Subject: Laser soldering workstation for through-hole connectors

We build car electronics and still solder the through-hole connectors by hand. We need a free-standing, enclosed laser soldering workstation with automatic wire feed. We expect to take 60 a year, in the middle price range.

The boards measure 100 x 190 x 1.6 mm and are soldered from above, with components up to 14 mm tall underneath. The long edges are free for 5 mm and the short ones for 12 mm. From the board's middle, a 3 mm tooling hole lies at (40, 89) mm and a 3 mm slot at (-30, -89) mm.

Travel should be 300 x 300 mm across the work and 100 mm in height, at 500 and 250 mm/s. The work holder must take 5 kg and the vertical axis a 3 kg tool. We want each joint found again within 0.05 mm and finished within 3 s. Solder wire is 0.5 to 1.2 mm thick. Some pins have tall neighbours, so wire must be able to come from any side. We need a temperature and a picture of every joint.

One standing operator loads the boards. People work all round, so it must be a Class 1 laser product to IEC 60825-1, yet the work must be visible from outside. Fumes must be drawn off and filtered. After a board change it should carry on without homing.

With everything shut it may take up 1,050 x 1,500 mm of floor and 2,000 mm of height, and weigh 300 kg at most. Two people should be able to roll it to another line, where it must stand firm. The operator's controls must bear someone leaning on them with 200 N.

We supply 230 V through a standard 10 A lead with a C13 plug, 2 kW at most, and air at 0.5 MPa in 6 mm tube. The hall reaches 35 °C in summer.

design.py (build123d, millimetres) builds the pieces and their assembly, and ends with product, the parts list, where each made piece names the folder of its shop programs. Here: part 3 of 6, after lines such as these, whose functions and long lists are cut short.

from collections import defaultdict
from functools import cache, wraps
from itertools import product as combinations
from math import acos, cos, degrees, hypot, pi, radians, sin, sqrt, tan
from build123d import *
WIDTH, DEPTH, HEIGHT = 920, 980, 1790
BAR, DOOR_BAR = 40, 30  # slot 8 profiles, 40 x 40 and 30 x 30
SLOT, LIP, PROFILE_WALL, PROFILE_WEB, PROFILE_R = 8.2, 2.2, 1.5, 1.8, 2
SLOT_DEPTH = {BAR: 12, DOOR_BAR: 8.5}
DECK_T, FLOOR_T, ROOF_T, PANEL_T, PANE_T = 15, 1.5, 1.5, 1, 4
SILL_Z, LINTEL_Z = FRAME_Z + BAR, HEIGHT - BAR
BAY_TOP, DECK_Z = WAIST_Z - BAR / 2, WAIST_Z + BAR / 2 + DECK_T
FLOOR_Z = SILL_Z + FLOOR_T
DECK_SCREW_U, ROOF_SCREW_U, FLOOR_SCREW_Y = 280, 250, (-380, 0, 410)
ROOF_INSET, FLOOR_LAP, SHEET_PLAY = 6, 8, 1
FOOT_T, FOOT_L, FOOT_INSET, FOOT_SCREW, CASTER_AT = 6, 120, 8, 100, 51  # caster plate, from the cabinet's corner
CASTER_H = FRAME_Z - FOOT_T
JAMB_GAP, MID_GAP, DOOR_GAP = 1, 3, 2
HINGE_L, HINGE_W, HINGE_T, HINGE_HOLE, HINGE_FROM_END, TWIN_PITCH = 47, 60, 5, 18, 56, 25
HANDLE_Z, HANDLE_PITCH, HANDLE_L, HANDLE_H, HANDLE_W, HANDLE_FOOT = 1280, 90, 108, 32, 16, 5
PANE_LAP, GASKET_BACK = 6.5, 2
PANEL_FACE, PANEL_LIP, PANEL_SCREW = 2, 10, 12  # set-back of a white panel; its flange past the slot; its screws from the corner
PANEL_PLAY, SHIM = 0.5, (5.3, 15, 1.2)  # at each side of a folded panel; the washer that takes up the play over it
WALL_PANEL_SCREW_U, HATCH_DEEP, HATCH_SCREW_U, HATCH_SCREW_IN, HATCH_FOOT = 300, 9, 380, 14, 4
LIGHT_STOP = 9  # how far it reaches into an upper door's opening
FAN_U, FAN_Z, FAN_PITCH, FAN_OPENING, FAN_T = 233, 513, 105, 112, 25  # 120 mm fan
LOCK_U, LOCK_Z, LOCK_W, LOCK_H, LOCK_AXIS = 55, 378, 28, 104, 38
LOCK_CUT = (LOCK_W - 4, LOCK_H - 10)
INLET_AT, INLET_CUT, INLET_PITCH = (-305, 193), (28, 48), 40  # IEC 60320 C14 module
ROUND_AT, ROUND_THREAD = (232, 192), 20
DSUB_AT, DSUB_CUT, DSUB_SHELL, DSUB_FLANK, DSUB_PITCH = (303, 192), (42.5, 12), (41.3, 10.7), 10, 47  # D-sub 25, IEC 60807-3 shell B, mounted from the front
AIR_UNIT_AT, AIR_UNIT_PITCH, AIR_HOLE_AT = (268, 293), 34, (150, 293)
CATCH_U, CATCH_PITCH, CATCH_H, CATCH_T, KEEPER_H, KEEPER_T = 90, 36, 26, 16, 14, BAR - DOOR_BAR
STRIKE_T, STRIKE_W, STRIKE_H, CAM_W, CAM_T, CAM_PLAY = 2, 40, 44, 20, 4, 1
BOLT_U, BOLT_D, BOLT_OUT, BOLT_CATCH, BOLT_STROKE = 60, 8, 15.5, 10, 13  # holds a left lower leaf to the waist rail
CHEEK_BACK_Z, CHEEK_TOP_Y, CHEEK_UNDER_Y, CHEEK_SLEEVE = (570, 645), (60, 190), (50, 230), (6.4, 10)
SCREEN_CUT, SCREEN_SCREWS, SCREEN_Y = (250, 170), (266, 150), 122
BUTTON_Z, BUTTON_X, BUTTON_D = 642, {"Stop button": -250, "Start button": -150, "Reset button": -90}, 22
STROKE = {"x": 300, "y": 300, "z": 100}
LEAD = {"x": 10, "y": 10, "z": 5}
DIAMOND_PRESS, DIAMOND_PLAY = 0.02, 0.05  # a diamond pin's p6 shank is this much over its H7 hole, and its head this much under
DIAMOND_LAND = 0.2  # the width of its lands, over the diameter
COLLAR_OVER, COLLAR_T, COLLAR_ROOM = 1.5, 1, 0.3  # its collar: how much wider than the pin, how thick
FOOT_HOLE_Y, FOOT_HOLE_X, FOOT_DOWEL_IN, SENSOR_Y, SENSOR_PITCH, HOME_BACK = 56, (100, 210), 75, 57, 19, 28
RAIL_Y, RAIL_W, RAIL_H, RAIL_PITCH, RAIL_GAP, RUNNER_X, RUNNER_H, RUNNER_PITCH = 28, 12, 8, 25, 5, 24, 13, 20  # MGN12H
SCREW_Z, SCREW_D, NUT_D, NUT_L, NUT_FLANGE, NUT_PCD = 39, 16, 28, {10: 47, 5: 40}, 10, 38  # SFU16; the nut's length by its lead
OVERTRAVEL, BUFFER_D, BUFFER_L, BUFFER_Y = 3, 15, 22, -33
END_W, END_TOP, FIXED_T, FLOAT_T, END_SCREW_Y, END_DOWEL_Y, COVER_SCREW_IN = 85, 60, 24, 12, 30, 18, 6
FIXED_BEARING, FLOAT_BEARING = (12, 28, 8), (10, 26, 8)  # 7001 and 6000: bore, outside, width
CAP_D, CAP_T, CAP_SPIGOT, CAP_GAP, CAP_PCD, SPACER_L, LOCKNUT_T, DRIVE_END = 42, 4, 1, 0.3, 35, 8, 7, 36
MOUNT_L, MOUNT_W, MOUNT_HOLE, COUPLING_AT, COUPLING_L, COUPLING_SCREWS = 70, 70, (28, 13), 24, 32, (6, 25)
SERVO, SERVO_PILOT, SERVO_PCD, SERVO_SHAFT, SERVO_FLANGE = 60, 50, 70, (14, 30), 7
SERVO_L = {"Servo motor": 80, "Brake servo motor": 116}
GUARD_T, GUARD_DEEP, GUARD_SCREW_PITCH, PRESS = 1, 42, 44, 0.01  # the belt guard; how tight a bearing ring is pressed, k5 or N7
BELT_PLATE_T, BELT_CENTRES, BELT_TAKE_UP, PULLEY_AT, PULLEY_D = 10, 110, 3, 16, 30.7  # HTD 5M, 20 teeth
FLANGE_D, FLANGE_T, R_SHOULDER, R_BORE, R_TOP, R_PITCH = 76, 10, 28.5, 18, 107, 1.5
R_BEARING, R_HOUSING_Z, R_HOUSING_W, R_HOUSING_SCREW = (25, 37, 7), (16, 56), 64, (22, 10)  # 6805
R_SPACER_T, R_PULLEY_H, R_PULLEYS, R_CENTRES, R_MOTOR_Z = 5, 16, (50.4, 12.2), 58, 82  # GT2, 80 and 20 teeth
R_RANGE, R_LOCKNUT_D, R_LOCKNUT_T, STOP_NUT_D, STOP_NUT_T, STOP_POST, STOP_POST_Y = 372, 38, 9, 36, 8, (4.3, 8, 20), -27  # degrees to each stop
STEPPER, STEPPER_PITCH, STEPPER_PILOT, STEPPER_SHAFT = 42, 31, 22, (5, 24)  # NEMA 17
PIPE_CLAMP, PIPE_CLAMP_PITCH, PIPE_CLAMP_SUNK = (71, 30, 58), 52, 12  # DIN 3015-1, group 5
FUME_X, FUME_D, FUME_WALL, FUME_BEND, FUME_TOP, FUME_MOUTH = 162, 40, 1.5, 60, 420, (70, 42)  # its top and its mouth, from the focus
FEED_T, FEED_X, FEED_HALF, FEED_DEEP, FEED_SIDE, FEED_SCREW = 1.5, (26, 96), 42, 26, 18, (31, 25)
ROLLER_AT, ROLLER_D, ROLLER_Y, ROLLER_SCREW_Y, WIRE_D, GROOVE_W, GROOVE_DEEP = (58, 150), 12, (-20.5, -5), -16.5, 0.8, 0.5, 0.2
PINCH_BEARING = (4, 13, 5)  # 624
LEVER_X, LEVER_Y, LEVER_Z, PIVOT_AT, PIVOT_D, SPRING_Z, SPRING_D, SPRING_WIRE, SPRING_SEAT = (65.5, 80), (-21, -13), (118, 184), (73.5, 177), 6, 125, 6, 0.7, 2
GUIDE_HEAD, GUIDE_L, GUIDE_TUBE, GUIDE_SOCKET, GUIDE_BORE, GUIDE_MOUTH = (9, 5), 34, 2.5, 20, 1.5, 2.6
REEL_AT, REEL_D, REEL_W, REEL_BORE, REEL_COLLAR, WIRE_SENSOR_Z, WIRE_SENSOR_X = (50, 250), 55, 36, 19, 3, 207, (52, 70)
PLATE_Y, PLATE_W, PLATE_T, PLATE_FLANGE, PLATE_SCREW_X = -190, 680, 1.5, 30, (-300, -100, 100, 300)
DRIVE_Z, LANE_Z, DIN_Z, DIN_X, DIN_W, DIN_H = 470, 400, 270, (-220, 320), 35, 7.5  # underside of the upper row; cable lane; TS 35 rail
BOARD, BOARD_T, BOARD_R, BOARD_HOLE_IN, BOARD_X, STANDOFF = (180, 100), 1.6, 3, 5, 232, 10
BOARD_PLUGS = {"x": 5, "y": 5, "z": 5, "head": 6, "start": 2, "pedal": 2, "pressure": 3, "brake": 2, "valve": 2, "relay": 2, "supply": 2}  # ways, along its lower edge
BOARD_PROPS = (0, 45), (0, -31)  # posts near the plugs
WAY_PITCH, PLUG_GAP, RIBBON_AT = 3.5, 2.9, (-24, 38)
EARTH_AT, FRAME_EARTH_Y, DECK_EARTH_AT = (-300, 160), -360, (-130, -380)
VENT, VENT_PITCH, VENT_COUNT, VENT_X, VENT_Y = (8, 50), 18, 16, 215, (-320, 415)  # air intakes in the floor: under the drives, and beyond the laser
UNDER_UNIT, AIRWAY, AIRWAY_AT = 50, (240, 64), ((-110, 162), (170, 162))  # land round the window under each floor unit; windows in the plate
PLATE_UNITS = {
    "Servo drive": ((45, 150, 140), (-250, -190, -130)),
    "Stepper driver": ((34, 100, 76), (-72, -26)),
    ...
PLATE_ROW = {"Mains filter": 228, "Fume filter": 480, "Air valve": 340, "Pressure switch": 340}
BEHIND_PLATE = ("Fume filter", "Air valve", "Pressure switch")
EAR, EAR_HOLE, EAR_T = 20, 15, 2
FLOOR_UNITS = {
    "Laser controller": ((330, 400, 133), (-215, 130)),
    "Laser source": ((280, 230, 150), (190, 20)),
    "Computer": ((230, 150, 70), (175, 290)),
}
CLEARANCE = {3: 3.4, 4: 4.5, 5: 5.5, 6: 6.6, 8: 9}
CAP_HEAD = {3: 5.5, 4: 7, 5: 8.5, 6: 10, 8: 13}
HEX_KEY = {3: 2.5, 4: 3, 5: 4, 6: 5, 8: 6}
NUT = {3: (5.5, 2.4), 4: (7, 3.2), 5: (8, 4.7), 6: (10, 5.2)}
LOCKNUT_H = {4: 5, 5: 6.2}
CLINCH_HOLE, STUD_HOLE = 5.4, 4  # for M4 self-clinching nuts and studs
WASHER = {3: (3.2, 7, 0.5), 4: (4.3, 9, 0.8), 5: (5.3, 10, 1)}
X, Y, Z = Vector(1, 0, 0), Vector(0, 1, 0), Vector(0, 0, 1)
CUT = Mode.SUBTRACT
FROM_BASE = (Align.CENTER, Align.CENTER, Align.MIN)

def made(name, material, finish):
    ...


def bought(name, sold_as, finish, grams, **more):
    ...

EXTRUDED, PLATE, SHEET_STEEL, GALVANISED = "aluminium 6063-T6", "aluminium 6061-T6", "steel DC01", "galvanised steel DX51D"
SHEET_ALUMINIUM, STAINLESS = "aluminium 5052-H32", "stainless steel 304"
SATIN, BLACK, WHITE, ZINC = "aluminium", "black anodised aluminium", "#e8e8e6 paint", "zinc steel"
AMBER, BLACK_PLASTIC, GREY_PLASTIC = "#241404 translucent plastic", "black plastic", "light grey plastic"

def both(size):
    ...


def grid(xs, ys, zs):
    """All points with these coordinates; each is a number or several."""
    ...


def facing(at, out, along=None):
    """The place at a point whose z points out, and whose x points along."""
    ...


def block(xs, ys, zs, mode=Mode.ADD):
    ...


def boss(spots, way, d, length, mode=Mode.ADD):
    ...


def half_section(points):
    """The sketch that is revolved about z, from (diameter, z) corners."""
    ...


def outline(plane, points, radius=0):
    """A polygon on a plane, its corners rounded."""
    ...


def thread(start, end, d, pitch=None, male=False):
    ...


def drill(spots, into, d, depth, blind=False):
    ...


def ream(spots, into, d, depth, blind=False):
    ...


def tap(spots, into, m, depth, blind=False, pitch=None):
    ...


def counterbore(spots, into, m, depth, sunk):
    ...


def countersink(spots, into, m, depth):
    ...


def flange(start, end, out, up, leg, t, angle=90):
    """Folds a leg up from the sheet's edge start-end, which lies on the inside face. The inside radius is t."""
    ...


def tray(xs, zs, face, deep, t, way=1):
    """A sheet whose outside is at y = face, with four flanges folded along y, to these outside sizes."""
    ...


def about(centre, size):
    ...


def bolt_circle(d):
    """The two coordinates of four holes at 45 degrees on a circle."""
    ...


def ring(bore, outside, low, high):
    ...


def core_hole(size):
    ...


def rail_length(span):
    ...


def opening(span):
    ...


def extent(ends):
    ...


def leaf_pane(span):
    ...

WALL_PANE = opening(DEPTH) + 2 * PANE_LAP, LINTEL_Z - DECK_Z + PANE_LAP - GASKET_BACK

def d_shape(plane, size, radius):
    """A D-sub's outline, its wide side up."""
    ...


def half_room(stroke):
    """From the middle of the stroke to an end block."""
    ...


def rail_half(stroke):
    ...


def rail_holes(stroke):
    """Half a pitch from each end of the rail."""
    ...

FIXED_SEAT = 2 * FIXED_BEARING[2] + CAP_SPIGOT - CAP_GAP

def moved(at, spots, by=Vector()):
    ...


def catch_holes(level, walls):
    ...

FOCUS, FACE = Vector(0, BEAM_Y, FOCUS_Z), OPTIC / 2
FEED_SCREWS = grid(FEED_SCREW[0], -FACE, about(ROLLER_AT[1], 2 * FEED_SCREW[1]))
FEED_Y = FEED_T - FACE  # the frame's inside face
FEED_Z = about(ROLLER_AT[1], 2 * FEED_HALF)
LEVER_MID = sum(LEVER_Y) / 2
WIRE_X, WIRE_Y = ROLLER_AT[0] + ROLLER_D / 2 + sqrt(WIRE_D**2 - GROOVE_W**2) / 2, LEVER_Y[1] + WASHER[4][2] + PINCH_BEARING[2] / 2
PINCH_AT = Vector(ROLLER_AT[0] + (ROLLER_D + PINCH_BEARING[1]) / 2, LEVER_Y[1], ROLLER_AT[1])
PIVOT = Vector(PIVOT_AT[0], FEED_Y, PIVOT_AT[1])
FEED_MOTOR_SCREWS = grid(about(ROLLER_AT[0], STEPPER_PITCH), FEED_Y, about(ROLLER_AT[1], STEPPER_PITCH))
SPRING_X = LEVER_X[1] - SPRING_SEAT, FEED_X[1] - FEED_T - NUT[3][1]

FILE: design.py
@made("Feeder frame", STAINLESS, "stainless steel")
def make_feeder_frame():
    t = FEED_T
    left, right, low, high = FEED_X[0], FEED_X[1] - 2 * t, FEED_Z[0] + 2 * t, FEED_Z[1] - 2 * t
    with BuildPart() as frame:
        block((left, right), (-FACE, FEED_Y), (low, high))
        for z, edge, out in ((low, FEED_Z[0], -Z), (high, FEED_Z[1], Z)):
            flange((left, FEED_Y, z), (right, FEED_Y, z), out, Y, FEED_DEEP - 2 * t, t)
            drill([(WIRE_X, WIRE_Y, edge)], -out, 6.2, t)
        flange((right, FEED_Y, low), (right, FEED_Y, high), X, Y, FEED_SIDE - 2 * t, t)
        drill([(FEED_X[1], LEVER_MID, SPRING_Z)], -X, CLEARANCE[3], t)
        drill([(ROLLER_AT[0], FEED_Y, ROLLER_AT[1])], -Y, STEPPER_PILOT + 0.2, t)
        drill(FEED_MOTOR_SCREWS, -Y, CLEARANCE[3], t)
        drill([PIVOT], -Y, CLEARANCE[4], t)
        drill(FEED_SCREWS, Y, CLEARANCE[4], t)
    return frame.part


@made("Drive roller", "tool steel O1", "blackened steel")
def make_drive_roller():
    """Knurled and hardened. Wire of 0.5 to 1.2 runs between the groove's two toothed edges and stands 0.3 to 1.15 proud; z runs along the motor's shaft."""
    (low, high), bore, root = ROLLER_Y, STEPPER_SHAFT[0] + 0.1, ROLLER_D - 2 * GROOVE_DEEP
    near, far = about(WIRE_Y, GROOVE_W)
    with BuildPart() as roller:
        revolve(half_section([(bore, low), (ROLLER_D, low), (ROLLER_D, near), (root, near), (root, far), (ROLLER_D, far), (ROLLER_D, high), (bore, high)]), Axis.Z)
        tap([(-ROLLER_D / 2, 0, ROLLER_SCREW_Y)], X, 3, (ROLLER_D - bore) / 2 + 0.6)
    return roller.part


@made("Pinch lever", PLATE, SATIN)
def make_pinch_lever():
    thick, front = extent(LEVER_Y), LEVER_Y[1]
    with BuildPart() as lever:
        with BuildSketch(Plane.XZ.offset(-front)):
            with Locations((sum(LEVER_X) / 2, sum(LEVER_Z) / 2)):
                RectangleRounded(extent(LEVER_X), extent(LEVER_Z), 3)
        extrude(amount=thick)
        ream([(PIVOT.X, front, PIVOT.Z)], -Y, PIVOT_D, thick)
        tap([PINCH_AT], -Y, 4, thick)
        drill([(LEVER_X[1], LEVER_MID, SPRING_Z)], -X, SPRING_D + 0.2, SPRING_SEAT, blind=True)
    return lever.part


@made("Lever bush", "brass C360", "brass")
def make_lever_bush():
    collar, long = LEVER_Y[0] - FEED_Y, LEVER_Y[1] - FEED_Y + 0.1
    with BuildPart() as bush:
        revolve(half_section([(4.1, 0), (8, 0), (8, collar), (PIVOT_D - 0.05, collar), (PIVOT_D - 0.05, long), (4.1, long)]), Axis.Z)
    return bush.part


@made("Pinch spring", "spring steel", "steel")
def make_pinch_spring():
    with BuildPart() as spring:
        ring(SPRING_D - 2 * SPRING_WIRE, SPRING_D, 0, extent(SPRING_X))
    return spring.part


@made("Wire guide", "brass C360", "brass")
def make_wire_guide():
    """Its head lies under z = 0 and takes the PTFE tube; its tip reaches the rollers, and is countersunk to catch the wire's end."""
    (head, high), screw, bore = GUIDE_HEAD, 9, GUIDE_SOCKET
    outside = [(head, -high), (head, 0), (6, 0), (6, screw), (4.8, screw + 0.6), (4.8, GUIDE_L - 10), (GUIDE_MOUTH + 0.8, GUIDE_L)]
    inside = [(GUIDE_MOUTH, GUIDE_L), (GUIDE_BORE, GUIDE_L - (GUIDE_MOUTH - GUIDE_BORE) / 2), (GUIDE_BORE, bore + 0.3), (GUIDE_TUBE, bore), (GUIDE_TUBE, -high)]
    with BuildPart() as guide:
        revolve(half_section(outside + inside), Axis.Z)
        thread((0, 0, screw), (0, 0, FEED_T), 6, male=True)
    return guide.part


REEL_END = REEL_COLLAR + REEL_W + 0.4


@made("Reel axle", PLATE, SATIN)
def make_reel_axle():
    d = REEL_BORE - 0.4
    with BuildPart() as axle:
        revolve(half_section([(0, 0), (24, 0), (24, REEL_COLLAR), (d, REEL_COLLAR), (d, REEL_END - 1), (d - 2, REEL_END), (0, REEL_END)]), Axis.Z)
        tap([(0, 0, 0)], Z, 6, 14, blind=True)
        tap([(0, 0, REEL_END)], -Z, 6, 14, blind=True)
    return axle.part


# ---------------------------------------------------------------- equipment bay
def unit_place(name, x):
    """The middle of a unit's back on the plate; its y points up and its z out."""
    z = PLATE_ROW.get(name, DRIVE_Z) + PLATE_UNITS[name][0][1] / 2
    return facing((x, PLATE_Y + PLATE_T, z), Y, -X) if name in BEHIND_PLATE else facing((x, PLATE_Y, z), -Y, X)


def unit_ears(name):
    wide, high, _ = PLATE_UNITS[name][0]
    return grid(both(wide / 2 - 15) if wide > 100 else 0, both(high / 2 + EAR_HOLE), 0)


def floor_place(name):
    return Pos(*FLOOR_UNITS[name][1], FLOOR_Z)


def floor_ears(name):
    long, wide, _ = FLOOR_UNITS[name][0]
    return grid(both(long / 2 - 25), both(wide / 2 + EAR_HOLE), 0)


BOARD_PLACE = facing((BOARD_X, PLATE_Y - STANDOFF + PLATE_T, DRIVE_Z + BOARD[1] / 2), -Y, X)
BOARD_HOLES = grid(both(BOARD[0] / 2 - BOARD_HOLE_IN), both(BOARD[1] / 2 - BOARD_HOLE_IN), 0) + [Vector(at) for at in BOARD_PROPS]
DIN_SCREWS = grid((DIN_X[0] + 7, 85, DIN_X[1] - 7), PLATE_Y, DIN_Z)
PLATE_FOOT_SCREWS = grid(PLATE_SCREW_X, PLATE_Y + PLATE_FLANGE - 10, FLOOR_Z)
PLATE_HEAD_SCREW = Vector(0, PLATE_Y + PLATE_FLANGE - 10, BAY_TOP - SHIM[2] - PLATE_T)
EARTH_SPOT = Vector(EARTH_AT[0], PLATE_Y, EARTH_AT[1])
EARTH_SCREWS = {"frame": Vector(0, FRAME_EARTH_Y, BAY_TOP), "deck": Vector(*DECK_EARTH_AT, DECK_Z - DECK_T)}
FLOOR_NUTS = catch_holes("lower", [(0, WIDTH), (90, DEPTH)]) + PLATE_FOOT_SCREWS + [at for name in FLOOR_UNITS for at in moved(floor_place(name), floor_ears(name))]


def plate_screws(behind):
    """Of the units on one side of the plate, on that side's face."""
    units = [(name, x) for name, (_, xs) in PLATE_UNITS.items() for x in xs if (name in BEHIND_PLATE) == behind]
    return [at for name, x in units for at in moved(unit_place(name, x), unit_ears(name))] + ([] if behind else DIN_SCREWS)


@made("Bay floor", GALVANISED, ZINC)
def make_bay_floor():
    """Lies on the lower bearer and laps the side rails; the fans draw their air through it."""
    play = 2 * SHEET_PLAY
    with BuildPart() as floor:
        with BuildSketch(Plane.XY.offset(FLOOR_Z)):
            Rectangle(rail_length(WIDTH) + 2 * FLOOR_LAP, opening(DEPTH) - play)
            Rectangle(rail_length(WIDTH) - play, rail_length(DEPTH) - play)
            with Locations(*grid(both(VENT_X), VENT_Y, 0)), GridLocations(VENT_PITCH, 0, VENT_COUNT, 1):
                SlotOverall(VENT[1], VENT[0], 90, mode=CUT)
            for (long, wide, _), at in FLOOR_UNITS.values():
                with Locations(at):
                    RectangleRounded(long - UNDER_UNIT, wide - UNDER_UNIT, 10, mode=CUT)
        extrude(amount=-FLOOR_T)
        drill(grid(0, FLOOR_SCREW_Y, FLOOR_Z), -Z, CLEARANCE[6], FLOOR_T)
        drill(FLOOR_NUTS, -Z, CLINCH_HOLE, FLOOR_T)
    return floor.part


@made("Electrical plate", GALVANISED, ZINC)
def make_electrical_plate():
    t = PLATE_T
    on_face = lambda spots: [Vector(at.X, PLATE_Y, at.Z) for at in spots]
    with BuildPart() as plate:
        tray(both(PLATE_W / 2), (FLOOR_Z, BAY_TOP - SHIM[2]), PLATE_Y, PLATE_FLANGE, t)
        with BuildSketch(Plane.XZ.offset(-PLATE_Y)):
            with Locations(*AIRWAY_AT):
                RectangleRounded(*AIRWAY, 10)
        extrude(amount=-t, mode=CUT)
        drill(PLATE_FOOT_SCREWS, Z, CLEARANCE[4], t)
        drill([PLATE_HEAD_SCREW], Z, CLEARANCE[5], t)
        drill(on_face(plate_screws(False) + plate_screws(True)), Y, CLINCH_HOLE, t)
        drill(on_face(moved(BOARD_PLACE, BOARD_HOLES)), Y, 4.2, t)
        drill([EARTH_SPOT], Y, STUD_HOLE, t)
    return plate.part


def plug_x(name):
    """The middle of a plug on the IO board's lower edge."""
    widths = [ways * WAY_PITCH + PLUG_GAP for ways in BOARD_PLUGS.values()]
    k = list(BOARD_PLUGS).index(name)
    return sum(widths[:k]) + (widths[k] - sum(widths)) / 2


@made("IO board", "FR4", "green")
def make_io_board():
    with BuildPart() as board:
        with BuildSketch():
            RectangleRounded(*BOARD, BOARD_R)
        extrude(amount=BOARD_T)
        drill(BOARD_HOLES, Z, 3.2, BOARD_T)
    return board.part


# ---------------------------------------------------------------- standard parts; a screw's shank points to -z from the face that bears
def hex_prism(across, z, height, mode=Mode.ADD):
    with BuildSketch(Plane.XY.offset(z)) as sketch:
        RegularPolygon(across / 2, 6, major_radius=False)
    extrude(sketch.sketch, height, mode=mode)


def shank(m, length):
    return [(0, -length), (0.8 * m, -length), (m, 0.1 * m - length)]


@cache
def make_cap_screw(m, length):
    with BuildPart() as screw:
        revolve(half_section([*shank(m, length), (m, 0), (CAP_HEAD[m], 0), (CAP_HEAD[m], m), (0, m)]), Axis.Z)
        hex_prism(HEX_KEY[m], m, -0.55 * m, CUT)
    return screw.part


@cache
def make_button_screw(m, length):
    head, high = (1.75 if m == 6 else 1.9) * m, 0.55 * m
    with BuildPart() as screw:
        revolve(half_section([*shank(m, length), (m, 0), (head, 0), (head, 0.15 * high), (0.8 * head, 0.65 * high), (0.45 * head, high), (0, high)]), Axis.Z)
        hex_prism(0.62 * m, high, -0.35 * m, CUT)
    return screw.part


@cache
def make_countersunk_screw(m, length):
    with BuildPart() as screw:
        revolve(half_section([*shank(m, length), (m, -0.62 * m), (2.24 * m, 0), (0, 0)]), Axis.Z)
        hex_prism(0.62 * m, 0, -0.4 * m, CUT)
    return screw.part


@cache
def make_set_screw(m, length):
    with BuildPart() as screw:
        revolve(half_section([*shank(m, length), (m, 0), (0, 0)]), Axis.Z)
        hex_prism(m / 2, 0, -0.4 * m, CUT)
    return screw.part


@cache
def make_nut(m):
    with BuildPart() as nut:
        hex_prism(NUT[m][0], 0, NUT[m][1])
        Hole(m / 2)
    return nut.part


@cache
def make_locknut(m):
    across, high = NUT[m]
    with BuildPart() as nut:
        hex_prism(across, 0, high)
        revolve(half_section([(0, high), (across - 0.5, high), (across - 1.5, LOCKNUT_H[m]), (0, LOCKNUT_H[m])]), Axis.Z)
        Hole(m / 2)
    return nut.part


@cache
def make_thin_nut(m):
    with BuildPart() as nut:
        hex_prism(1.5 * m, 0, m / 2)
        Hole(m / 2)
    return nut.part


@cache
def make_washer(m):
    bore, outside, thick = WASHER[m]
    with BuildPart() as washer:
        revolve(half_section([(bore, 0), (outside, 0), (outside, thick), (bore, thick)]), Axis.Z)
    return washer.part


@cache
def make_dowel(d, length):
    with BuildPart() as pin:
        Cylinder(d / 2, length, align=FROM_BASE)
        chamfer(pin.edges().filter_by(GeomType.CIRCLE), d / 10)
    return pin.part


def diamond_pin(d, length):
    """It is pressed in up to its collar. The head bears on two lands, at +y and -y, and lets its hole lie 0.12 either way along x"""
    shank, collar, head, land = d + DIAMOND_PRESS, d + COLLAR_OVER, d - DIAMOND_PLAY, DIAMOND_LAND * d
    neck = length / 2 - COLLAR_ROOM
    seated = neck - COLLAR_T
    diagonal = sqrt(head**2 - land**2) + land * tan(pi / 3)
    waist = diagonal / tan(pi / 3)
    steps = [(0.8 * d, 0), (shank, d / 10), (shank, seated), (collar, seated), (collar, neck), (head, neck), (head, length - d / 4), (0.7 * d, length)]
    with BuildPart() as pin:
        revolve(half_section([(0, 0), *steps, (0, length)]), Axis.Z)
        with BuildSketch(Plane.XY.offset(neck)):
            Circle(d)
            Polygon((0, diagonal / 2), (-waist / 2, 0), (0, -diagonal / 2), (waist / 2, 0), align=None, mode=CUT)
        extrude(amount=length - neck, mode=CUT)
    return pin.part


@bought("Diamond pin 4x14", "diamond locating pin with collar, hardened and ground, shank 4 p6, relieved head 3.95, 14 long", "steel", 1.2)
def make_diamond_pin_4x14():
    return diamond_pin(4, 14)


@bought("Diamond pin 6x20", "diamond locating pin with collar, hardened and ground, shank 6 p6, relieved head 5.95, 20 long", "steel", 3.6)
def make_diamond_pin_6x20():
    return diamond_pin(6, 20)

# The short button screws hold sheet, and stretch too little to stay tight by themselves: they are bought with a locking patch on the thread.
LOCKED_UP_TO, LOCK_PATCH = 10, "with thread lock patch DIN 267-28"
STANDARD = {
    "Cap screw": "ISO4762", "Button screw": "ISO7380", "Countersunk screw": "ISO10642", "Set screw": "ISO4026",
    "Nut": "ISO4032", "Locknut": "ISO10511", "Thin nut": "ISO4035", "Washer": "ISO7089", "Dowel": "ISO2338",
}


@bought("Clinch nut", "CLINCH M4", ZINC, 0.6)
def make_clinch_nut():
    with BuildPart() as nut:
        revolve(half_section([(4, -0.9), (CLINCH_HOLE, -0.9), (CLINCH_HOLE, 0), (7.9, 0), (7.9, 2), (4, 2)]), Axis.Z)
    return nut.part


def slot_nut(m, xs):
    """Slides along x in a slot 8; z = 0 is the profile's face. The spring leaf that keeps it where it is set isn't drawn"""
    neck, wing, top, bottom = SLOT / 2 - 0.2, 7, -0.6, -6.4
    half = [(neck, top), (neck, -LIP), (wing, -LIP), (wing, bottom + 1.6), (wing - 1.6, bottom)]
    with BuildPart() as nut:
        extrude(outline(Plane.YZ, half + [(-y, z) for y, z in reversed(half)]), max(xs) + 7, both=True)
        tap(grid(xs, 0, top), -Z, m, top - bottom)
    return nut.part


@bought("Slot nut M5", "T-slot nut with spring leaf, slot 8, M5", ZINC, 6)
def make_slot_nut_m5():
    return slot_nut(5, [0])


@bought("Slot nut M6", "T-slot nut with spring leaf, slot 8, M6", ZINC, 6)
def make_slot_nut_m6():
    return slot_nut(6, [0])


@bought("Twin slot nut", "T-slot nut with spring leaf, slot 8, two M5 at 25", ZINC, 18)
def make_twin_slot_nut():
    return slot_nut(5, both(TWIN_PITCH / 2))


@bought("Shim washer", "large washer ISO 7093, 5.3 x 15 x 1.2", ZINC, 1.4)
def make_shim_washer():
    with BuildPart() as washer:
        ring(SHIM[0], SHIM[1], 0, SHIM[2])
    return washer.part


@bought("Cheek sleeve", "steel spacer sleeve 10 x 6.4 x 12", ZINC, 4.4)
def make_cheek_sleeve():
    """Stands on a slot's floor, flush with the profile's face: a ledge cheek is clamped on it, not on the slot's lips"""
    with BuildPart() as sleeve:
        ring(*CHEEK_SLEEVE, 0, SLOT_DEPTH[BAR])
    return sleeve.part


# ---------------------------------------------------------------- bought cabinet fittings
def end_cap(rounded):
    with BuildPart() as cap:
        with BuildSketch():
            RectangleRounded(BAR, BAR, PROFILE_R)
            if rounded:
                with Locations((-BAR / 2, -BAR / 2)):
                    Circle(BAR, mode=Mode.INTERSECT)
        extrude(amount=2)
        boss([(0, 0, 0)], -Z, core_hole(BAR) + 0.04, 10)
    return cap.part


@bought("Post cap", "end cap with ribbed peg for 40 x 40 quarter-round profile", "dark grey plastic", 4, material="PA6")
def make_post_cap():
    return end_cap(True)


@bought("Arm cap", "end cap with ribbed peg for 40 x 40 profile", GREY_PLASTIC, 5, material="PA6")
def make_arm_cap():
    return end_cap(False)


def hinge_leaf(side):
    """The pin lies along z through the origin, the leaf on the profile's face at y = HINGE_T."""
    third = HINGE_L / 6
    knuckles = [both(third)] if side < 0 else [(-HINGE_L / 2, -third - 0.1), (third + 0.1, HINGE_L / 2)]
    with BuildPart() as leaf:
        block((side * (HINGE_T + 0.3), side * HINGE_W / 2), (0, HINGE_T), both(HINGE_L / 2))
        fillet(leaf.edges().filter_by(Axis.Y).group_by(Axis.X)[0 if side < 0 else -1], 3)
        for low, high in knuckles:
            block((0, side * (HINGE_T + 1)), (0, HINGE_T), (low, high))
            boss([(0, 0, low)], Z, 2 * HINGE_T, high - low)
        boss([(0, 0, -HINGE_L / 2)], Z, 5 if side > 0 else 5.1, HINGE_L, Mode.ADD if side > 0 else CUT)
        countersink(grid(side * HINGE_HOLE, 0, both(TWIN_PITCH / 2)), Y, 5, HINGE_T)
    return leaf.part


HINGE = "zinc die-cast surface hinge 47 x 60 for profiles"


@bought("Hinge frame leaf", HINGE, "#b4b8be paint", 48, material="zinc")
def make_hinge_frame_leaf():
    return hinge_leaf(1)


@bought("Hinge door leaf", HINGE, "#b4b8be paint", 40, material="zinc")
def make_hinge_door_leaf():
    return hinge_leaf(-1)


@bought("Handle", "nylon bow handle, 90 mm centres", BLACK_PLASTIC, 28, material="PA6")
def make_handle():
    """Stands on z = 0, along x."""
    end, foot = HANDLE_L / 2, HANDLE_PITCH - HANDLE_L / 2
    half = [(foot, 0), (end, 0), (end, 12), (end - 12, HANDLE_H), (0, HANDLE_H)]
    inside = [(foot - 6, HANDLE_H - 9), (foot, HANDLE_H - 16)]
    with BuildPart() as handle:
        right = inside + half[:-1]
        extrude(outline(Plane.XZ, right + [(-x, z) for x, z in reversed(right)]), HANDLE_W / 2, both=True)
        fillet([e for e in handle.edges().filter_by(Axis.Y) if e.center().Z > 1], 5)
        counterbore(grid(both(HANDLE_PITCH / 2), 0, HANDLE_H), -Z, 6, HANDLE_H, HANDLE_H - HANDLE_FOOT)
    return handle.part


def gasket(width, height):
    """U-section round a pane of this size, as fitted: its lips are 2.6 thick when free, and are squeezed by a fifth."""
    with BuildPart() as rubber:
        Box(width + 2 * GASKET_BACK, height + 2 * GASKET_BACK, SLOT)
        Box(width, height, PANE_T, mode=CUT)
        Box(width - 2 * PANE_LAP, height - 2 * PANE_LAP, SLOT, mode=CUT)
    return rubber.part


GASKET = "U glazing gasket for slot 8 and a 4 mm pane, cut to length"


@bought("Door gasket", GASKET, "black rubber", 80, material="rubber EPDM")
def make_door_gasket():
    return gasket(*leaf_pane(WIDTH))


@bought("Side door gasket", GASKET + ", side", "black rubber", 82, material="rubber EPDM")
def make_side_door_gasket():
    return gasket(*leaf_pane(DEPTH))


@bought("Wall gasket", GASKET + ", wall", "black rubber", 115, material="rubber EPDM")
def make_wall_gasket():
    return gasket(*WALL_PANE)


def light_stop(span):
    """Stuck round an upper opening, in its wall's coordinates: the leaves shut on it, and it covers the slits round them"""
    with BuildPart() as strip_frame:
        block(both(opening(span) / 2), (DOOR_BAR, BAR), (DECK_Z, LINTEL_Z))
        block(both(opening(span) / 2 - LIGHT_STOP), (DOOR_BAR, BAR), (DECK_Z + LIGHT_STOP, LINTEL_Z - LIGHT_STOP), CUT)
    return strip_frame.part


FOAM_STRIP = "self-adhesive black sponge rubber strip 9 x 10, cut to length"


@bought("Light stop", FOAM_STRIP, "black rubber", 44, material="EPDM foam")
def make_light_stop():
    return light_stop(WIDTH)


@bought("Side light stop", FOAM_STRIP + ", side", "black rubber", 46, material="EPDM foam")
def make_side_light_stop():
    return light_stop(DEPTH)


@bought("Panel block", "zinc die-cast panel mounting block for slot 8, M5", ZINC, 34, material="zinc")
def make_panel_block():
    """Stands on a rail, z = 0, its foot's screw over the slot; the panel lies on its face, toward -y"""
    face, high, back = PANEL_FACE + PANEL_T - BAR / 2, HATCH_SCREW_IN + 8, -5.5
    with BuildPart() as bracket:
        extrude(outline(Plane.YZ, [(-8, 0), (9, 0), (9, HATCH_FOOT), (back, HATCH_FOOT), (back, high), (face, high), (face, 3), (-8, 2)]), 10, both=True)
        drill([(0, 0, 0)], Z, CLEARANCE[5], HATCH_FOOT)
        tap([(0, face, HATCH_SCREW_IN)], Y, 5, back - face)
    return bracket.part


CATCH_SCREWS = grid(both(CATCH_PITCH / 2), CATCH_T / 2, CATCH_H)


def catch():
    """Stands on z = 0 behind the shut door, its face at y = 0."""
    with BuildPart() as body:
        block(both(CATCH_PITCH / 2 + 7), (0, CATCH_T), (0, CATCH_H))
        fillet(body.edges().filter_by(Axis.Z), 2)
        drill(CATCH_SCREWS, -Z, CLEARANCE[4], CATCH_H)
    return body.part


def keeper():
    """On the door's inside, z = 0."""
    with BuildPart() as body:
        block(both(TWIN_PITCH / 2 + 9), both(KEEPER_H / 2), (0, KEEPER_T))
        countersink(grid(both(TWIN_PITCH / 2), 0, KEEPER_T), -Z, 5, KEEPER_T)
    return body.part


@bought("Door switch", "coded magnetic safety switch, two channels, 24 V, 30 N holding magnet", "#c8281e plastic", 45)
def make_door_switch():
    return catch()


@bought("Switch actuator", "coded actuator magnet for a safety switch", "#c8281e plastic", 22)
def make_switch_actuator():
    return keeper()


@bought("Door catch", "magnetic door catch 40 N", BLACK_PLASTIC, 35)
def make_door_catch():
    return catch()


@bought("Catch keeper", "steel keeper for a magnetic catch", ZINC, 45)
def make_catch_keeper():
    return keeper()


BOLT = "spring door bolt 8 mm for profiles, 13 mm stroke"
BOLT_HALF = 12


@bought("Bolt housing", BOLT, ZINC, 70, material="zinc")
def make_bolt_housing():
    """On the middle of a leaf's top rail, z = 0; the bolt shoots toward +y"""
    with BuildPart() as housing:
        block(both(TWIN_PITCH / 2 + 9), both(BOLT_HALF), (0, KEEPER_T))
        block(both(6.5), both(BOLT_HALF), (KEEPER_T, BOLT_OUT + 6.5))
        drill([(0, -BOLT_HALF, BOLT_OUT)], Y, BOLT_D + 0.1, 2 * BOLT_HALF)
        countersink(grid(both(TWIN_PITCH / 2), 0, KEEPER_T), -Z, 5, KEEPER_T)
    return housing.part


@bought("Bolt pin", BOLT, "stainless steel", 25)
def make_bolt_pin():
    """Shot: its knob lies against the housing."""
    tip, knob = DOOR_BAR / 2 + DOOR_GAP + BOLT_CATCH, -BOLT_HALF
    with BuildPart() as pin:
        revolve(half_section([(0, tip), (BOLT_D - 2, tip), (BOLT_D, tip - 1), (BOLT_D, knob), (11, knob), (11, knob - 8), (16, knob - 10), (16, knob - 16), (0, knob - 16)]), Axis.Z)
    return pin.part


CASTER = "levelling caster, 42 mm wheel, M12 stem, 150 kg"
CASTER_WHEEL = Vector(-40, 0, 22 - CASTER_H)


@bought("Caster frame", CASTER, "#ece8e0 paint", 330)
def make_caster_frame():
    """Hangs from z = 0, the wheel toward -x."""
    with BuildPart() as frame:
        revolve(half_section([(0, 0), (58, 0), (58, -5), (66, -7), (66, -14), (54, -54), (0, -54)]), Axis.Z)
        extrude(outline(Plane.XZ, [(-10, -8), (-34, -8), (-50, -40), (-46, -52), (-10, -52)], 3), 15, both=True)
        boss([CASTER_WHEEL - Y * 10.5], Y, 44, 21, CUT)
        boss([(0, 0, -36)], Z, 39, 22, CUT)
        extrude(outline(Plane.XZ, [(-17, -14), (19, -14), (13, -36), (-11, -36)], 3), 40, both=True, mode=CUT)
        extrude(outline(Plane.YZ, [(-14, -14), (14, -14), (10, -36), (-10, -36)], 3), 40, dir=X, mode=CUT)
        boss([CASTER_WHEEL - Y * 15], Y, 8, 30)
        boss([(0, 0, -55)], Z, 12, 55 + FOOT_T + 6)
        thread((0, 0, 0), (0, 0, FOOT_T + 6), 12, male=True)
    return frame.part


@bought("Caster wheel", CASTER, "#c9c5c2 plastic", 35)
def make_caster_wheel():
    with BuildPart() as wheel:
        boss([CASTER_WHEEL - Y * 10], Y, 42, 20)
        fillet(wheel.edges().filter_by(GeomType.CIRCLE), 3)
        boss([CASTER_WHEEL - Y * 10], Y, 8, 20, CUT)
    return wheel.part


@bought("Caster thumbwheel", CASTER, "#b3201c plastic", 20)
def make_caster_thumbwheel():
    with BuildPart() as wheel:
        with BuildSketch(Plane.XY.offset(-36)):
            Circle(18.5)
            Circle(6, mode=CUT)
            with PolarLocations(20, 10):
                Circle(4, mode=CUT)
        extrude(amount=16)
    return wheel.part


@bought("Caster pad", CASTER, "#d8d2cc plastic", 45)
def make_caster_pad():
    with BuildPart() as pad:
        revolve(half_section([(0, -55), (36, -55), (42, -58), (42, -CASTER_H), (0, -CASTER_H)]), Axis.Z)
    return pad.part


# Panel fittings: z = 0 is the panel's outside, x runs along the wall and y up.
FAN_HOLES = grid(both(FAN_PITCH / 2), both(FAN_PITCH / 2), 0)
GUARD_WIRE = 1.6


@bought("Fan", "axial fan 120 x 120 x 25, 24 V 4 W", BLACK_PLASTIC, 160)
def make_fan():
    with BuildPart() as fan:
        with BuildSketch(Plane.XY.offset(-PANEL_T)):
            RectangleRounded(120, 120, 6)
            Circle(58, mode=CUT)
        extrude(amount=-FAN_T)
        boss([(0, 0, -PANEL_T - 1)], -Z, 50, FAN_T - 1)
        with PolarLocations(0, 2, 45, 180), Locations((0, 0, -PANEL_T - FAN_T + 1)):
            Box(120, 5, 2)
        with PolarLocations(39, 7), Locations(Location((0, 0, -PANEL_T - 12), (32, 0, 0))):
            Box(30, 32, 1.2)
        drill([at - Z * PANEL_T for at in FAN_HOLES], -Z, CLEARANCE[4], FAN_T)
    return fan.part


@bought("Fan guard", "wire finger guard for a 120 mm fan", "chrome", 40)
def make_fan_guard():
    with BuildPart() as guard:
        with PolarLocations(0, 2, 45, 180):
            Box(FAN_PITCH * sqrt(2), 2.4, GUARD_WIRE, align=FROM_BASE)
        with Locations((0, 0, 1.3 * GUARD_WIRE)):
            for radius in range(15, 56, 8):
                Torus(radius, GUARD_WIRE / 2)
        boss(FAN_HOLES, Z, 8, GUARD_WIRE)
        drill(FAN_HOLES, Z, CLEARANCE[4], GUARD_WIRE)
    return guard.part


LOCK = "flush swing-handle cabinet lock MS603"
LOCK_TUB, LOCK_REACH = 18, DOOR_BAR + STRIKE_T + CAM_PLAY - PANEL_FACE
LOCK_SCREWS = grid(0, (-30, 10), -LOCK_TUB)


@bought("Lock housing", LOCK, "#9fa6ae paint", 130, material="zinc")
def make_lock_housing():
    with BuildPart() as housing:
        block(both(LOCK_W / 2), both(LOCK_H / 2), (0, 3))
        fillet(housing.edges().filter_by(Axis.Z), 2)
        block(both(LOCK_CUT[0] / 2 - 0.3), both(LOCK_CUT[1] / 2 - 0.3), (-LOCK_TUB, 0))
        block(both(10.5), (-45, 48), (0.5, 3), CUT)
        block(both(9.5), (-36, LOCK_AXIS - 11), (0, 3))  # the handle, folded in
        boss([(0, -20, 3)], Z, 12, 1)  # push button with the keyway
        block(both(0.8), (-24, -16), (2, 4), CUT)
        boss([(0, LOCK_AXIS, 1)], -Z, 12.1, LOCK_TUB + 1, CUT)
        tap(LOCK_SCREWS, Z, 4, 9, blind=True)
    return housing.part


@bought("Lock spindle", LOCK, "chrome", 30, material="zinc")
def make_lock_spindle():
    with BuildPart() as spindle:
        tub = -LOCK_TUB - 0.1
        revolve(half_section([(0, 4.5), (15, 4.5), (18, 3), (18, 0.6), (12, 0.6), (12, tub), (14, tub), (14, -LOCK_REACH), (0, -LOCK_REACH)]), Axis.Z)
        block(both(4), both(4), (-LOCK_REACH - CAM_T, -LOCK_REACH))
        tap([(0, 0, -LOCK_REACH - CAM_T)], Z, 5, 10, blind=True)
    return spindle.part


@bought("Lock cam", "steel cam 65 x 20 x 4 for a cabinet lock, 8 square", ZINC, 42)
def make_lock_cam():
    with BuildPart() as cam:
        with BuildSketch(Plane.XY.offset(-LOCK_REACH)):
            SlotCenterPoint((-LOCK_U / 2, 0), (0, 0), CAM_W)
            Rectangle(8, 8, mode=CUT)
        extrude(amount=-CAM_T)
    return cam.part


@bought("Lock clamp", "rear clamp for a flush lock MS603", ZINC, 30)
def make_lock_clamp():
    with BuildPart() as clamp:
        block(both(LOCK_W / 2 + 1), (-40, 20), (-LOCK_TUB - 1.5, -PANEL_T))
        block(both(LOCK_W / 2 - 0.5), (-40, 20), (-LOCK_TUB, 0), CUT)
        drill(LOCK_SCREWS, -Z, CLEARANCE[4], 1.5)
    return clamp.part


@bought("Mains inlet", "IEC C14 inlet with two-pole switch and 10 A fuse, 250 V", BLACK_PLASTIC, 32, material="PA6 V0")
def make_mains_inlet():
    with BuildPart() as inlet:
        extrude(outline(Plane.XY, [(25, 0), (16, 31), (-16, 31), (-25, 0), (-16, -31), (16, -31)], 4), 3, dir=Z)
        block(both(INLET_CUT[0] / 2 - 0.3), both(INLET_CUT[1] / 2 - 0.3), (-26, 0))
        extrude(outline(Plane.XY.offset(3), [(-12, -22), (12, -22), (12, -10), (7, -5), (-7, -5), (-12, -10)]), 16, dir=-Z, mode=CUT)
        for x, y in ((-7, -15), (0, -11), (7, -15)):
            block(about(x, 2), about(y, 4), (-13, -1))
        block(both(11), (-2, 6), (3, 3.6))  # fuse drawer
        block(both(10), (9, 22), (3, 6))  # rocker
        drill(grid(both(INLET_PITCH / 2), 0, 3), -Z, CLEARANCE[3], 3)
    return inlet.part


@bought("Round socket", "circular panel socket GX20, 4 pins, 24 V, for the foot switch", "chrome", 28)
def make_round_socket():
    with BuildPart() as socket:
        revolve(half_section([(0, -14), (ROUND_THREAD, -14), (ROUND_THREAD, 0), (30, 0), (29, 2.5), (20, 3), (20, 8), (16, 8), (16, 0), (0, 0)]), Axis.Z)
        boss(grid(both(3), both(3), 0), Z, 2, 6)
        thread((0, 0, 0), (0, 0, -14), ROUND_THREAD, 1, male=True)
    return socket.part


@bought("Socket nut", "panel nut M20x1", "chrome", 6)
def make_socket_nut():
    with BuildPart() as nut:
        hex_prism(24, 0, 3)
        tap([(0, 0, 0)], Z, ROUND_THREAD, 3, pitch=1)
    return nut.part


@bought("Service socket", "D-sub 25 panel socket, 24 V signals", "stainless steel", 14)
def make_service_socket():
    with BuildPart() as socket:
        block(both(26.5), both(6.25), (0, 1))
        extrude(outline(Plane.XY, [(-19.2, 4), (19.2, 4), (17.8, -4), (-17.8, -4)], 2), 6, dir=Z)
        extrude(d_shape(Plane.XY, DSUB_SHELL, 2.5), 10, dir=-Z)
        drill(grid(both(DSUB_PITCH / 2), 0, 1), -Z, 3.2, 1)
    return socket.part


@bought("Jack post", "D-sub jack post, 4-40 UNC inside, with M3 x 6 stud", "chrome", 0.9, material="brass C360")
def make_jack_post():
    with BuildPart() as post:
        hex_prism(4.75, 0, 5)
        boss([(0, 0, 0)], -Z, 3, 6)
        boss([(0, 0, 5)], -Z, 2.85, 4, CUT)
        thread((0, 0, 0), (0, 0, -6), 3, male=True)
    return post.part


AIR_UNIT = "filter regulator with gauge and mist separator, G1/4, 0.5 MPa"
AIR_BOWLS = grid(both(26), 0, 42)


@bought("Air unit body", AIR_UNIT, "#1d2330 paint", 420)
def make_air_unit_body():
    """On the recess's back wall, z = 0; the air passes toward -x."""
    with BuildPart() as body:
        block(both(25), (-10, 30), (0, 2))
        block(both(8), both(10), (2, 30))
        block(both(8), both(14), (28, 56))
        for at in AIR_BOWLS:
            block(about(at.X, 40), both(16), about(at.Z, 40))
        boss(AIR_BOWLS, -Y, 38, 28)
        boss(AIR_BOWLS, Y, 28, 40)
        boss([(26, 0, 62)], Z, 12, 6)
        boss([(26, 0, 68)], Z, 42, 18)  # gauge
        boss([(26, 0, 85)], Z, 36, 1, CUT)
        boss([(-64, 0, 42)], X, 13, 128)  # push-in fittings for 6 mm tube
        drill([(-64, 0, 42)], X, 6, 128)
        drill(grid(both(AIR_UNIT_PITCH / 2), 22, 2), -Z, CLEARANCE[4], 2)
    return body.part


@bought("Air unit bowl", AIR_UNIT, "#9c8f72 clear", 25, material="PC")
def make_air_unit_bowl():
    with BuildPart() as bowl:
        revolve(half_section([(0, 0), (32, 0), (32, 64), (24, 74), (9, 76), (9, 86), (0, 86)]), Axis.Z)
    return bowl.part


@bought("Touch screen", "10 inch touch monitor 24 V 8 W", BLACK_PLASTIC, 1100)
def make_touch_screen():
    with BuildPart() as screen:
        block(both(141), both(95), (0, 5))
        fillet(screen.edges().filter_by(Axis.Z), 5)
        block(both(110), both(68), (4.4, 5), CUT)
        block(both(SCREEN_CUT[0] / 2 - 1), both(SCREEN_CUT[1] / 2 - 1), (-34, 0))
        countersink(grid(both(SCREEN_SCREWS[0] / 2), both(SCREEN_SCREWS[1] / 2), 5), -Z, 4, 5)
    return screen.part


def button(crown):
    with BuildPart() as head:
        revolve(half_section([(0, -16), (BUTTON_D, -16), (BUTTON_D, 0), (29, 0), (29, 9), *crown]), Axis.Z)
        thread((0, 0, 0), (0, 0, -16), BUTTON_D, 1, male=True)
    return head.part


@bought("Stop button", "emergency stop head, 22 mm, twist to release", "#d01810 plastic", 30)
def make_stop_button():
    return button([(18, 9), (18, 18), (40, 20), (40, 27), (28, 32), (0, 33)])


@bought("Start button", "push button head, 22 mm, green", "#1c9a3c plastic", 15)
def make_start_button():
    return button([(22, 9), (22, 12), (0, 12)])


@bought("Reset button", "push button head, 22 mm, blue", "#1c54b8 plastic", 15)
def make_reset_button():
    return button([(22, 9), (22, 12), (0, 12)])


def contact_block():
    with BuildPart() as contacts:
        boss([(0, 0, 0)], -Z, 30, 18)
        boss([(0, 0, -18)], -Z, 34, 26)
        boss([(0, 0, 0)], -Z, BUTTON_D, 17, CUT)
        thread((0, 0, 0), (0, 0, -17), BUTTON_D, 1)
    return contacts.part


@bought("Break contacts", "contact block, two positive-opening NC, 24 V 3 A, with locking collar for a 22 mm button", BLACK_PLASTIC, 35)
def make_break_contacts():
    return contact_block()


@bought("Make contact", "contact block, one NO, 24 V 3 A, with locking collar for a 22 mm button", BLACK_PLASTIC, 30)
def make_make_contact():
    return contact_block()


# ---------------------------------------------------------------- bought parts of the axes
def bearing_ring(size, outer):
    """Stands on z = 0. The seals belong to the outer ring, and so do the balls, drawn as a rib in the inner ring's track"""
    bore, outside, width = size
    race, rim, track = (bore + share * (outside - bore) for share in (0.32, 0.72, 0.22))
    balls = lambda play: [(race + 2 * play, 0.35 * width + play), (track + 2 * play, 0.35 * width + play), (track + 2 * play, 0.65 * width - play), (race + 2 * play, 0.65 * width - play)]
    with BuildPart() as part:
        if outer:
            seals = [(rim, 0), (rim, 0.3), (race + 0.1, 0.3), *balls(0.05), (race + 0.1, width - 0.3), (rim, width - 0.3), (rim, width)]
            revolve(half_section([(outside, width), (outside, 0), *seals]), Axis.Z)
        else:
            revolve(half_section([(bore, width), (bore, 0), (race, 0), *balls(0), (race, width)]), Axis.Z)
    return part.part


ANGULAR = "angular contact ball bearing 7001, 12 x 28 x 8, of a pair matched for light preload"


@bought("Fixed bearing inner", ANGULAR, "steel", 7)
def make_fixed_bearing_inner():
    return bearing_ring(FIXED_BEARING, False)


@bought("Fixed bearing outer", ANGULAR, "steel", 15)
def make_fixed_bearing_outer():
    return bearing_ring(FIXED_BEARING, True)


@bought("Floating bearing inner", "BEARING 6000", "steel", 6)
def make_floating_bearing_inner():
    return bearing_ring(FLOAT_BEARING, False)


@bought("Floating bearing outer", "BEARING 6000", "steel", 13)
def make_floating_bearing_outer():
    return bearing_ring(FLOAT_BEARING, True)


@bought("R bearing inner", "BEARING 6805", "steel", 9)
def make_r_bearing_inner():
    return bearing_ring(R_BEARING, False)


@bought("R bearing outer", "BEARING 6805", "steel", 13)
def make_r_bearing_outer():
    return bearing_ring(R_BEARING, True)


@bought("Pinch bearing inner", "BEARING 624", "steel", 1)
def make_pinch_bearing_inner():
    return bearing_ring(PINCH_BEARING, False)


@bought("Pinch bearing outer", "BEARING 624", "steel", 2)
def make_pinch_bearing_outer():
    return bearing_ring(PINCH_BEARING, True)


def rail_corners(play):
    """Half of a size 12 rail's section, with its ball track."""
    side, top = RAIL_W / 2 + play, RAIL_H + play
    return [(side, 0), (side, 4.4 + play), (side - 1, 5.4), (side, 6.4 - play), (side, top)]


def guide_rail(stroke):
    half = rail_corners(0)
    with BuildPart() as part:
        extrude(outline(Plane.YZ, half + [(-y, z) for y, z in reversed(half)]), rail_half(stroke), both=True)
        counterbore(grid(rail_holes(stroke), 0, RAIL_H), -Z, 3, RAIL_H, 4.5)
    return part.part


@bought("Long rail", "profile rail MGN12, 450 long", "steel", 290)
def make_long_rail():
    return guide_rail(STROKE["x"])


@bought("Short rail", "profile rail MGN12, 250 long", "steel", 160)
def make_short_rail():
    return guide_rail(STROKE["z"])


@bought("Runner block", "ball runner block MGN12H with wipers", "steel", 54)
def make_runner_block():
    half = rail_corners(0.03)
    with BuildPart() as runner:
        block(both(16.2), both(13.5), (3, RUNNER_H))
        block(both(22.7), both(13), (3.3, RUNNER_H - 0.5))
        extrude(outline(Plane.YZ, half + [(-y, z) for y, z in reversed(half)]), 25, both=True, mode=CUT)
        tap(grid(both(RUNNER_PITCH / 2), both(RUNNER_PITCH / 2), RUNNER_H), -Z, 3, 4, blind=True)
    return runner.part


def ball_screw(stroke):
    """Along z from the middle of the stroke, with BK12 and BF12 ends; its flat is toward +y."""
    far, face = -half_room(stroke) - 2, half_room(stroke) + FIXED_T
    shoulder, journal, end = face - FIXED_SEAT, FIXED_BEARING[0], FLOAT_BEARING[0]
    steps = [(end - 1, far - 9.5), (end + PRESS, far - 9), (end + PRESS, far), (SCREW_D - 2, far), (SCREW_D, far + 1), (SCREW_D, shoulder), (journal, shoulder), (journal, face + 15), (end, face + 16), (end, face + DRIVE_END - 0.5), (end - 1, face + DRIVE_END)]
    with BuildPart() as screw:
        revolve(half_section([(0, far - 9.5), *steps, (0, face + DRIVE_END)]), Axis.Z)
        block(both(end), (end / 2 - 0.5, end), (face + 16, face + DRIVE_END), CUT)
        thread((0, 0, face + 15), (0, 0, face + 5), journal, 1, male=True)
    return screw.part


def ball_nut(lead):
    """Its flange stands on z = 0."""
    with BuildPart() as nut:
        with BuildSketch():
            Circle(24)
            Rectangle(48, 40, mode=Mode.INTERSECT)
        extrude(amount=NUT_FLANGE)
        boss([(0, 0, 0)], -Z, NUT_D, NUT_L[lead])
        Hole(SCREW_D / 2 + 0.05)
        drill(grid(bolt_circle(NUT_PCD), bolt_circle(NUT_PCD), 0), Z, CLEARANCE[5], NUT_FLANGE)
    return nut.part


LONG_SCREW, SHORT_SCREW = "ball screw SFU1610 C5, 532 long, with preloaded nut", "ball screw SFU1605 C5, 332 long, with preloaded nut"


@bought("Long ball screw", LONG_SCREW, "steel", 720)
def make_long_ball_screw():
    return ball_screw(STROKE["x"])


@bought("Long ball nut", LONG_SCREW, "steel", 230)
def make_long_ball_nut():
    return ball_nut(LEAD["x"])


@bought("Short ball screw", SHORT_SCREW, "steel", 430)
def make_short_ball_screw():
    return ball_screw(STROKE["z"])


@bought("Short ball nut", SHORT_SCREW, "steel", 220)
def make_short_ball_nut():
    return ball_nut(LEAD["z"])


@bought("Screw locknut", "bearing locknut RN12, M12x1, 19 square, with its own brass-tipped locking screw", "steel", 14)
def make_screw_locknut():
    with BuildPart() as nut:
        with BuildSketch():
            Rectangle(19, 19)
            Circle(12, mode=Mode.INTERSECT)
        extrude(amount=LOCKNUT_T)
        tap([(0, 0, 0)], Z, FIXED_BEARING[0], LOCKNUT_T, pitch=1)
    return nut.part


@bought("Buffer", "polyurethane rubber buffer 15 x 22, 90 Shore A, with M4 stud", "black rubber", 6)
def make_buffer():
    with BuildPart() as buffer:
        revolve(half_section([(0, -7), (4, -7), (4, 0), (BUFFER_D, 0), (BUFFER_D, BUFFER_L - 1), (BUFFER_D - 2, BUFFER_L), (0, BUFFER_L)]), Axis.Z)
        thread((0, 0, 0), (0, 0, -7), 4, male=True)
    return buffer.part


@bought("Coupling", "backlash-free jaw coupling 30 x 32, bores 10 and 14", SATIN, 48)
def make_coupling():
    small, large, mid = FLOAT_BEARING[0] + 0.02, SERVO_SHAFT[0] + 0.02, DRIVE_END - COUPLING_AT + 2
    with BuildPart() as coupling:
        revolve(half_section([(small, 0), (30, 0), (30, 12), (28, 12), (28, 19), (30, 19), (30, COUPLING_L), (large, COUPLING_L), (large, mid), (small, mid)]), Axis.Z)
        tap(grid(0, 15, COUPLING_SCREWS), -Y, 4, 11)
    return coupling.part


def servo_motor(name):
    """Its face is z = 0; the power and encoder plugs are toward +x."""
    long, pitch = SERVO_L[name], SERVO_PCD / sqrt(2)
    with BuildPart() as motor:
        with BuildSketch():
            RectangleRounded(SERVO, SERVO, 3)
        extrude(amount=-long)
        with BuildSketch(Plane.XY.offset(-SERVO_FLANGE)):
            with GridLocations(pitch + 10, pitch + 10, 2, 2):
                RectangleRounded(21, 21, 5, mode=Mode.ADD)
        extrude(amount=-long, mode=CUT)
        boss([(0, 0, 0)], Z, SERVO_PILOT, 3)
        for z in (12 - long, 38 - long):
            block((SERVO / 2, SERVO / 2 + 12), both(10), about(z, 16))
        boss([(0, 0, 3)], -Z, SERVO_SHAFT[0] + 0.1, 33, CUT)
        drill(grid(bolt_circle(SERVO_PCD), bolt_circle(SERVO_PCD), 0), -Z, CLEARANCE[5], SERVO_FLANGE)
    return motor.part


def motor_shaft(d, long, inside):
    """With a flat toward +y."""
    with BuildPart() as shaft:
        revolve(half_section([(0, -inside), (d, -inside), (d, long - 0.5), (d - 1, long), (0, long)]), Axis.Z)
        block(both(d), (d / 2 - 0.5, d), (5, long), CUT)
    return shaft.part


SERVO_MOTOR = "AC servo motor 200 W 220 V, 0.64 N m, 3000 rpm, 17-bit encoder"


@bought("Servo motor", SERVO_MOTOR, "black paint", 830)
def make_servo_motor():
    return servo_motor("Servo motor")


@bought("Servo shaft", SERVO_MOTOR, "steel", 70)
def make_servo_shaft():
    return motor_shaft(*SERVO_SHAFT, 30)


@bought("Brake servo motor", SERVO_MOTOR + ", 24 V holding brake", "black paint", 1230)
def make_brake_servo_motor():
    return servo_motor("Brake servo motor")


@bought("Brake servo shaft", SERVO_MOTOR + ", 24 V holding brake", "steel", 70)
def make_brake_servo_shaft():
    return motor_shaft(*SERVO_SHAFT, 30)


def stepper(long):
    """Its face is z = 0; the plug is toward +y."""
    with BuildPart() as motor:
        with BuildSketch() as square:
            Rectangle(STEPPER, STEPPER)
            chamfer(square.vertices(), 4)
        extrude(amount=-long)
        boss([(0, 0, 0)], Z, STEPPER_PILOT, 1.5)
        block(both(8), (STEPPER / 2, STEPPER / 2 + 6), (1 - long, 10 - long))
        boss([(0, 0, 1.5)], -Z, STEPPER_SHAFT[0] + 0.1, 21.5, CUT)
        tap(grid(both(STEPPER_PITCH / 2), both(STEPPER_PITCH / 2), 0), -Z, 3, 5, blind=True)
    return motor.part


R_STEPPER, FEED_STEPPER = "closed-loop stepper motor NEMA 17, 24 V, 0.4 N m, battery-free multi-turn absolute encoder", "stepper motor NEMA 17, 24 V, 0.28 N m"
R_MOTOR_L, FEED_MOTOR_L = 70, 34


@bought("R motor", R_STEPPER, "black paint", 433)
def make_r_motor():
    return stepper(R_MOTOR_L)


@bought("R motor shaft", R_STEPPER, "steel", 7)
def make_r_motor_shaft():
    return motor_shaft(*STEPPER_SHAFT, 20)


@bought("Feed motor", FEED_STEPPER, "black paint", 213)
def make_feed_motor():
    return stepper(FEED_MOTOR_L)


@bought("Feed motor shaft", FEED_STEPPER, "steel", 7)
def make_feed_motor_shaft():
    return motor_shaft(*STEPPER_SHAFT, 20)


def pulley(d, bore, hub, belt, m):
    """The hub comes first, then the teeth between two flanges; the teeth aren't drawn"""
    rim, low, high = d + 5, 8, 9 + belt
    with BuildPart() as wheel:
        revolve(half_section([(bore, 0), (hub, 0), (hub, low - 1), (rim, low - 1), (rim, low), (d, low), (d, high), (rim, high), (rim, high + 1), (bore, high + 1)]), Axis.Z)
        tap([(0, hub / 2, 3.5)], -Y, m, (hub - bore) / 2 + 1)
    return wheel.part


@bought("Screw pulley", "timing pulley HTD 5M, 20 teeth, bore 10", SATIN, 32)
def make_screw_pulley():
    return pulley(PULLEY_D, FLOAT_BEARING[0] + 0.02, 24, 10, 4)


@bought("Servo pulley", "timing pulley HTD 5M, 20 teeth, bore 14", SATIN, 28)
def make_servo_pulley():
    return pulley(PULLEY_D, SERVO_SHAFT[0] + 0.02, 24, 10, 4)


@bought("R pulley", "timing pulley GT2, 80 teeth, bore 25", SATIN, 42)
def make_r_pulley():
    return pulley(R_PULLEYS[0], R_BEARING[0] + 0.02, 36, 6, 4)


@bought("R motor pulley", "timing pulley GT2, 20 teeth, bore 5", SATIN, 6)
def make_r_motor_pulley():
    return pulley(R_PULLEYS[1], STEPPER_SHAFT[0] + 0.02, 14, 6, 3)


def belt(first, second, centres, thick, wide):
    """Round a wheel at the origin and one further along x."""
    def loop(grow, mode):
        a, b = first / 2 + grow, second / 2 + grow
        c = (a - b) / centres
        s = sqrt(1 - c * c)
        with BuildSketch() as sketch:
            with BuildLine():
                ThreePointArc((a * c, a * s), (-a, 0), (a * c, -a * s))
                Line((a * c, -a * s), (centres + b * c, -b * s))
                ThreePointArc((centres + b * c, -b * s), (centres + b, 0), (centres + b * c, b * s))
                Line((centres + b * c, b * s), (a * c, a * s))
            make_face()
        extrude(sketch.sketch, wide, dir=Z, mode=mode)

    with BuildPart() as band:
        loop(thick, Mode.ADD)
        loop(0, CUT)
    return band.part


@bought("Y belt", "timing belt 320-5M, 10 wide", "black rubber", 12, material="rubber CR")
def make_y_belt():
    return belt(PULLEY_D, PULLEY_D, BELT_CENTRES, 1.7, 10)


@bought("R belt", "timing belt 222-GT2, 6 wide", "black rubber", 2, material="rubber CR")
def make_r_belt():
    return belt(*R_PULLEYS, R_CENTRES, 0.8, 6)


@bought("R locknut", "self-locking bearing nut KMK 5, M25x1.5", "steel", 32)
def make_r_locknut():
    """The lower one is set until the bearings have no play, the upper one to the stop nut's travel; each is then locked by its set screw.
    The threaded insert that this screw presses on the shaft's thread isn't drawn"""
    with BuildPart() as nut:
        with BuildSketch():
            Circle(R_LOCKNUT_D / 2)
            with PolarLocations(R_LOCKNUT_D / 2, 4, 45):
                Rectangle(4, 5, mode=CUT)
        extrude(amount=R_LOCKNUT_T)
        tap([(0, 0, 0)], Z, R_BEARING[0], R_LOCKNUT_T, pitch=R_PITCH)
        tap([(0, R_LOCKNUT_D / 2, R_LOCKNUT_T / 2)], -Y, 5, (R_LOCKNUT_D - R_BEARING[0]) / 2 + 0.5)
    return nut.part


@bought("Stop post", "steel spacer sleeve 8 x 4.3 x 20", ZINC, 5.6)
def make_stop_post():
    with BuildPart() as post:
        ring(STOP_POST[0], STOP_POST[1], 0, STOP_POST[2])
    return post.part


@bought("Pipe clamp", "half of a pipe clamp DIN 3015-1, group 5, for a 40 mm pipe", "#2c7a3c plastic", 26, material="PP")
def make_pipe_clamp():
    """Its back is z = 0, and the pipe lies along y; the halves stay 1 apart, so that their screws squeeze the pipe."""
    long, wide, high = PIPE_CLAMP
    with BuildPart() as half:
        block(both(long / 2), both(wide / 2), (0, high / 2 - 0.5))
        boss([(0, -wide / 2, high / 2)], Y, FUME_D, wide, CUT)
        counterbore(grid(both(PIPE_CLAMP_PITCH / 2), 0, 0), Z, 6, high / 2, PIPE_CLAMP_SUNK)
    return half.part


@bought("Slot sensor", "slotted photo sensor 24 V NPN", BLACK_PLASTIC, 6)
def make_slot_sensor():
    with BuildPart() as sensor:
        block(both(13), both(6.5), (0, 3))
        block(both(3.5), both(6.5), (3, 20))
        block(both(3.5), both(2.5), (11, 20), CUT)
        drill(grid(both(SENSOR_PITCH / 2), 0, 0), Z, CLEARANCE[3], 3)
    return sensor.part
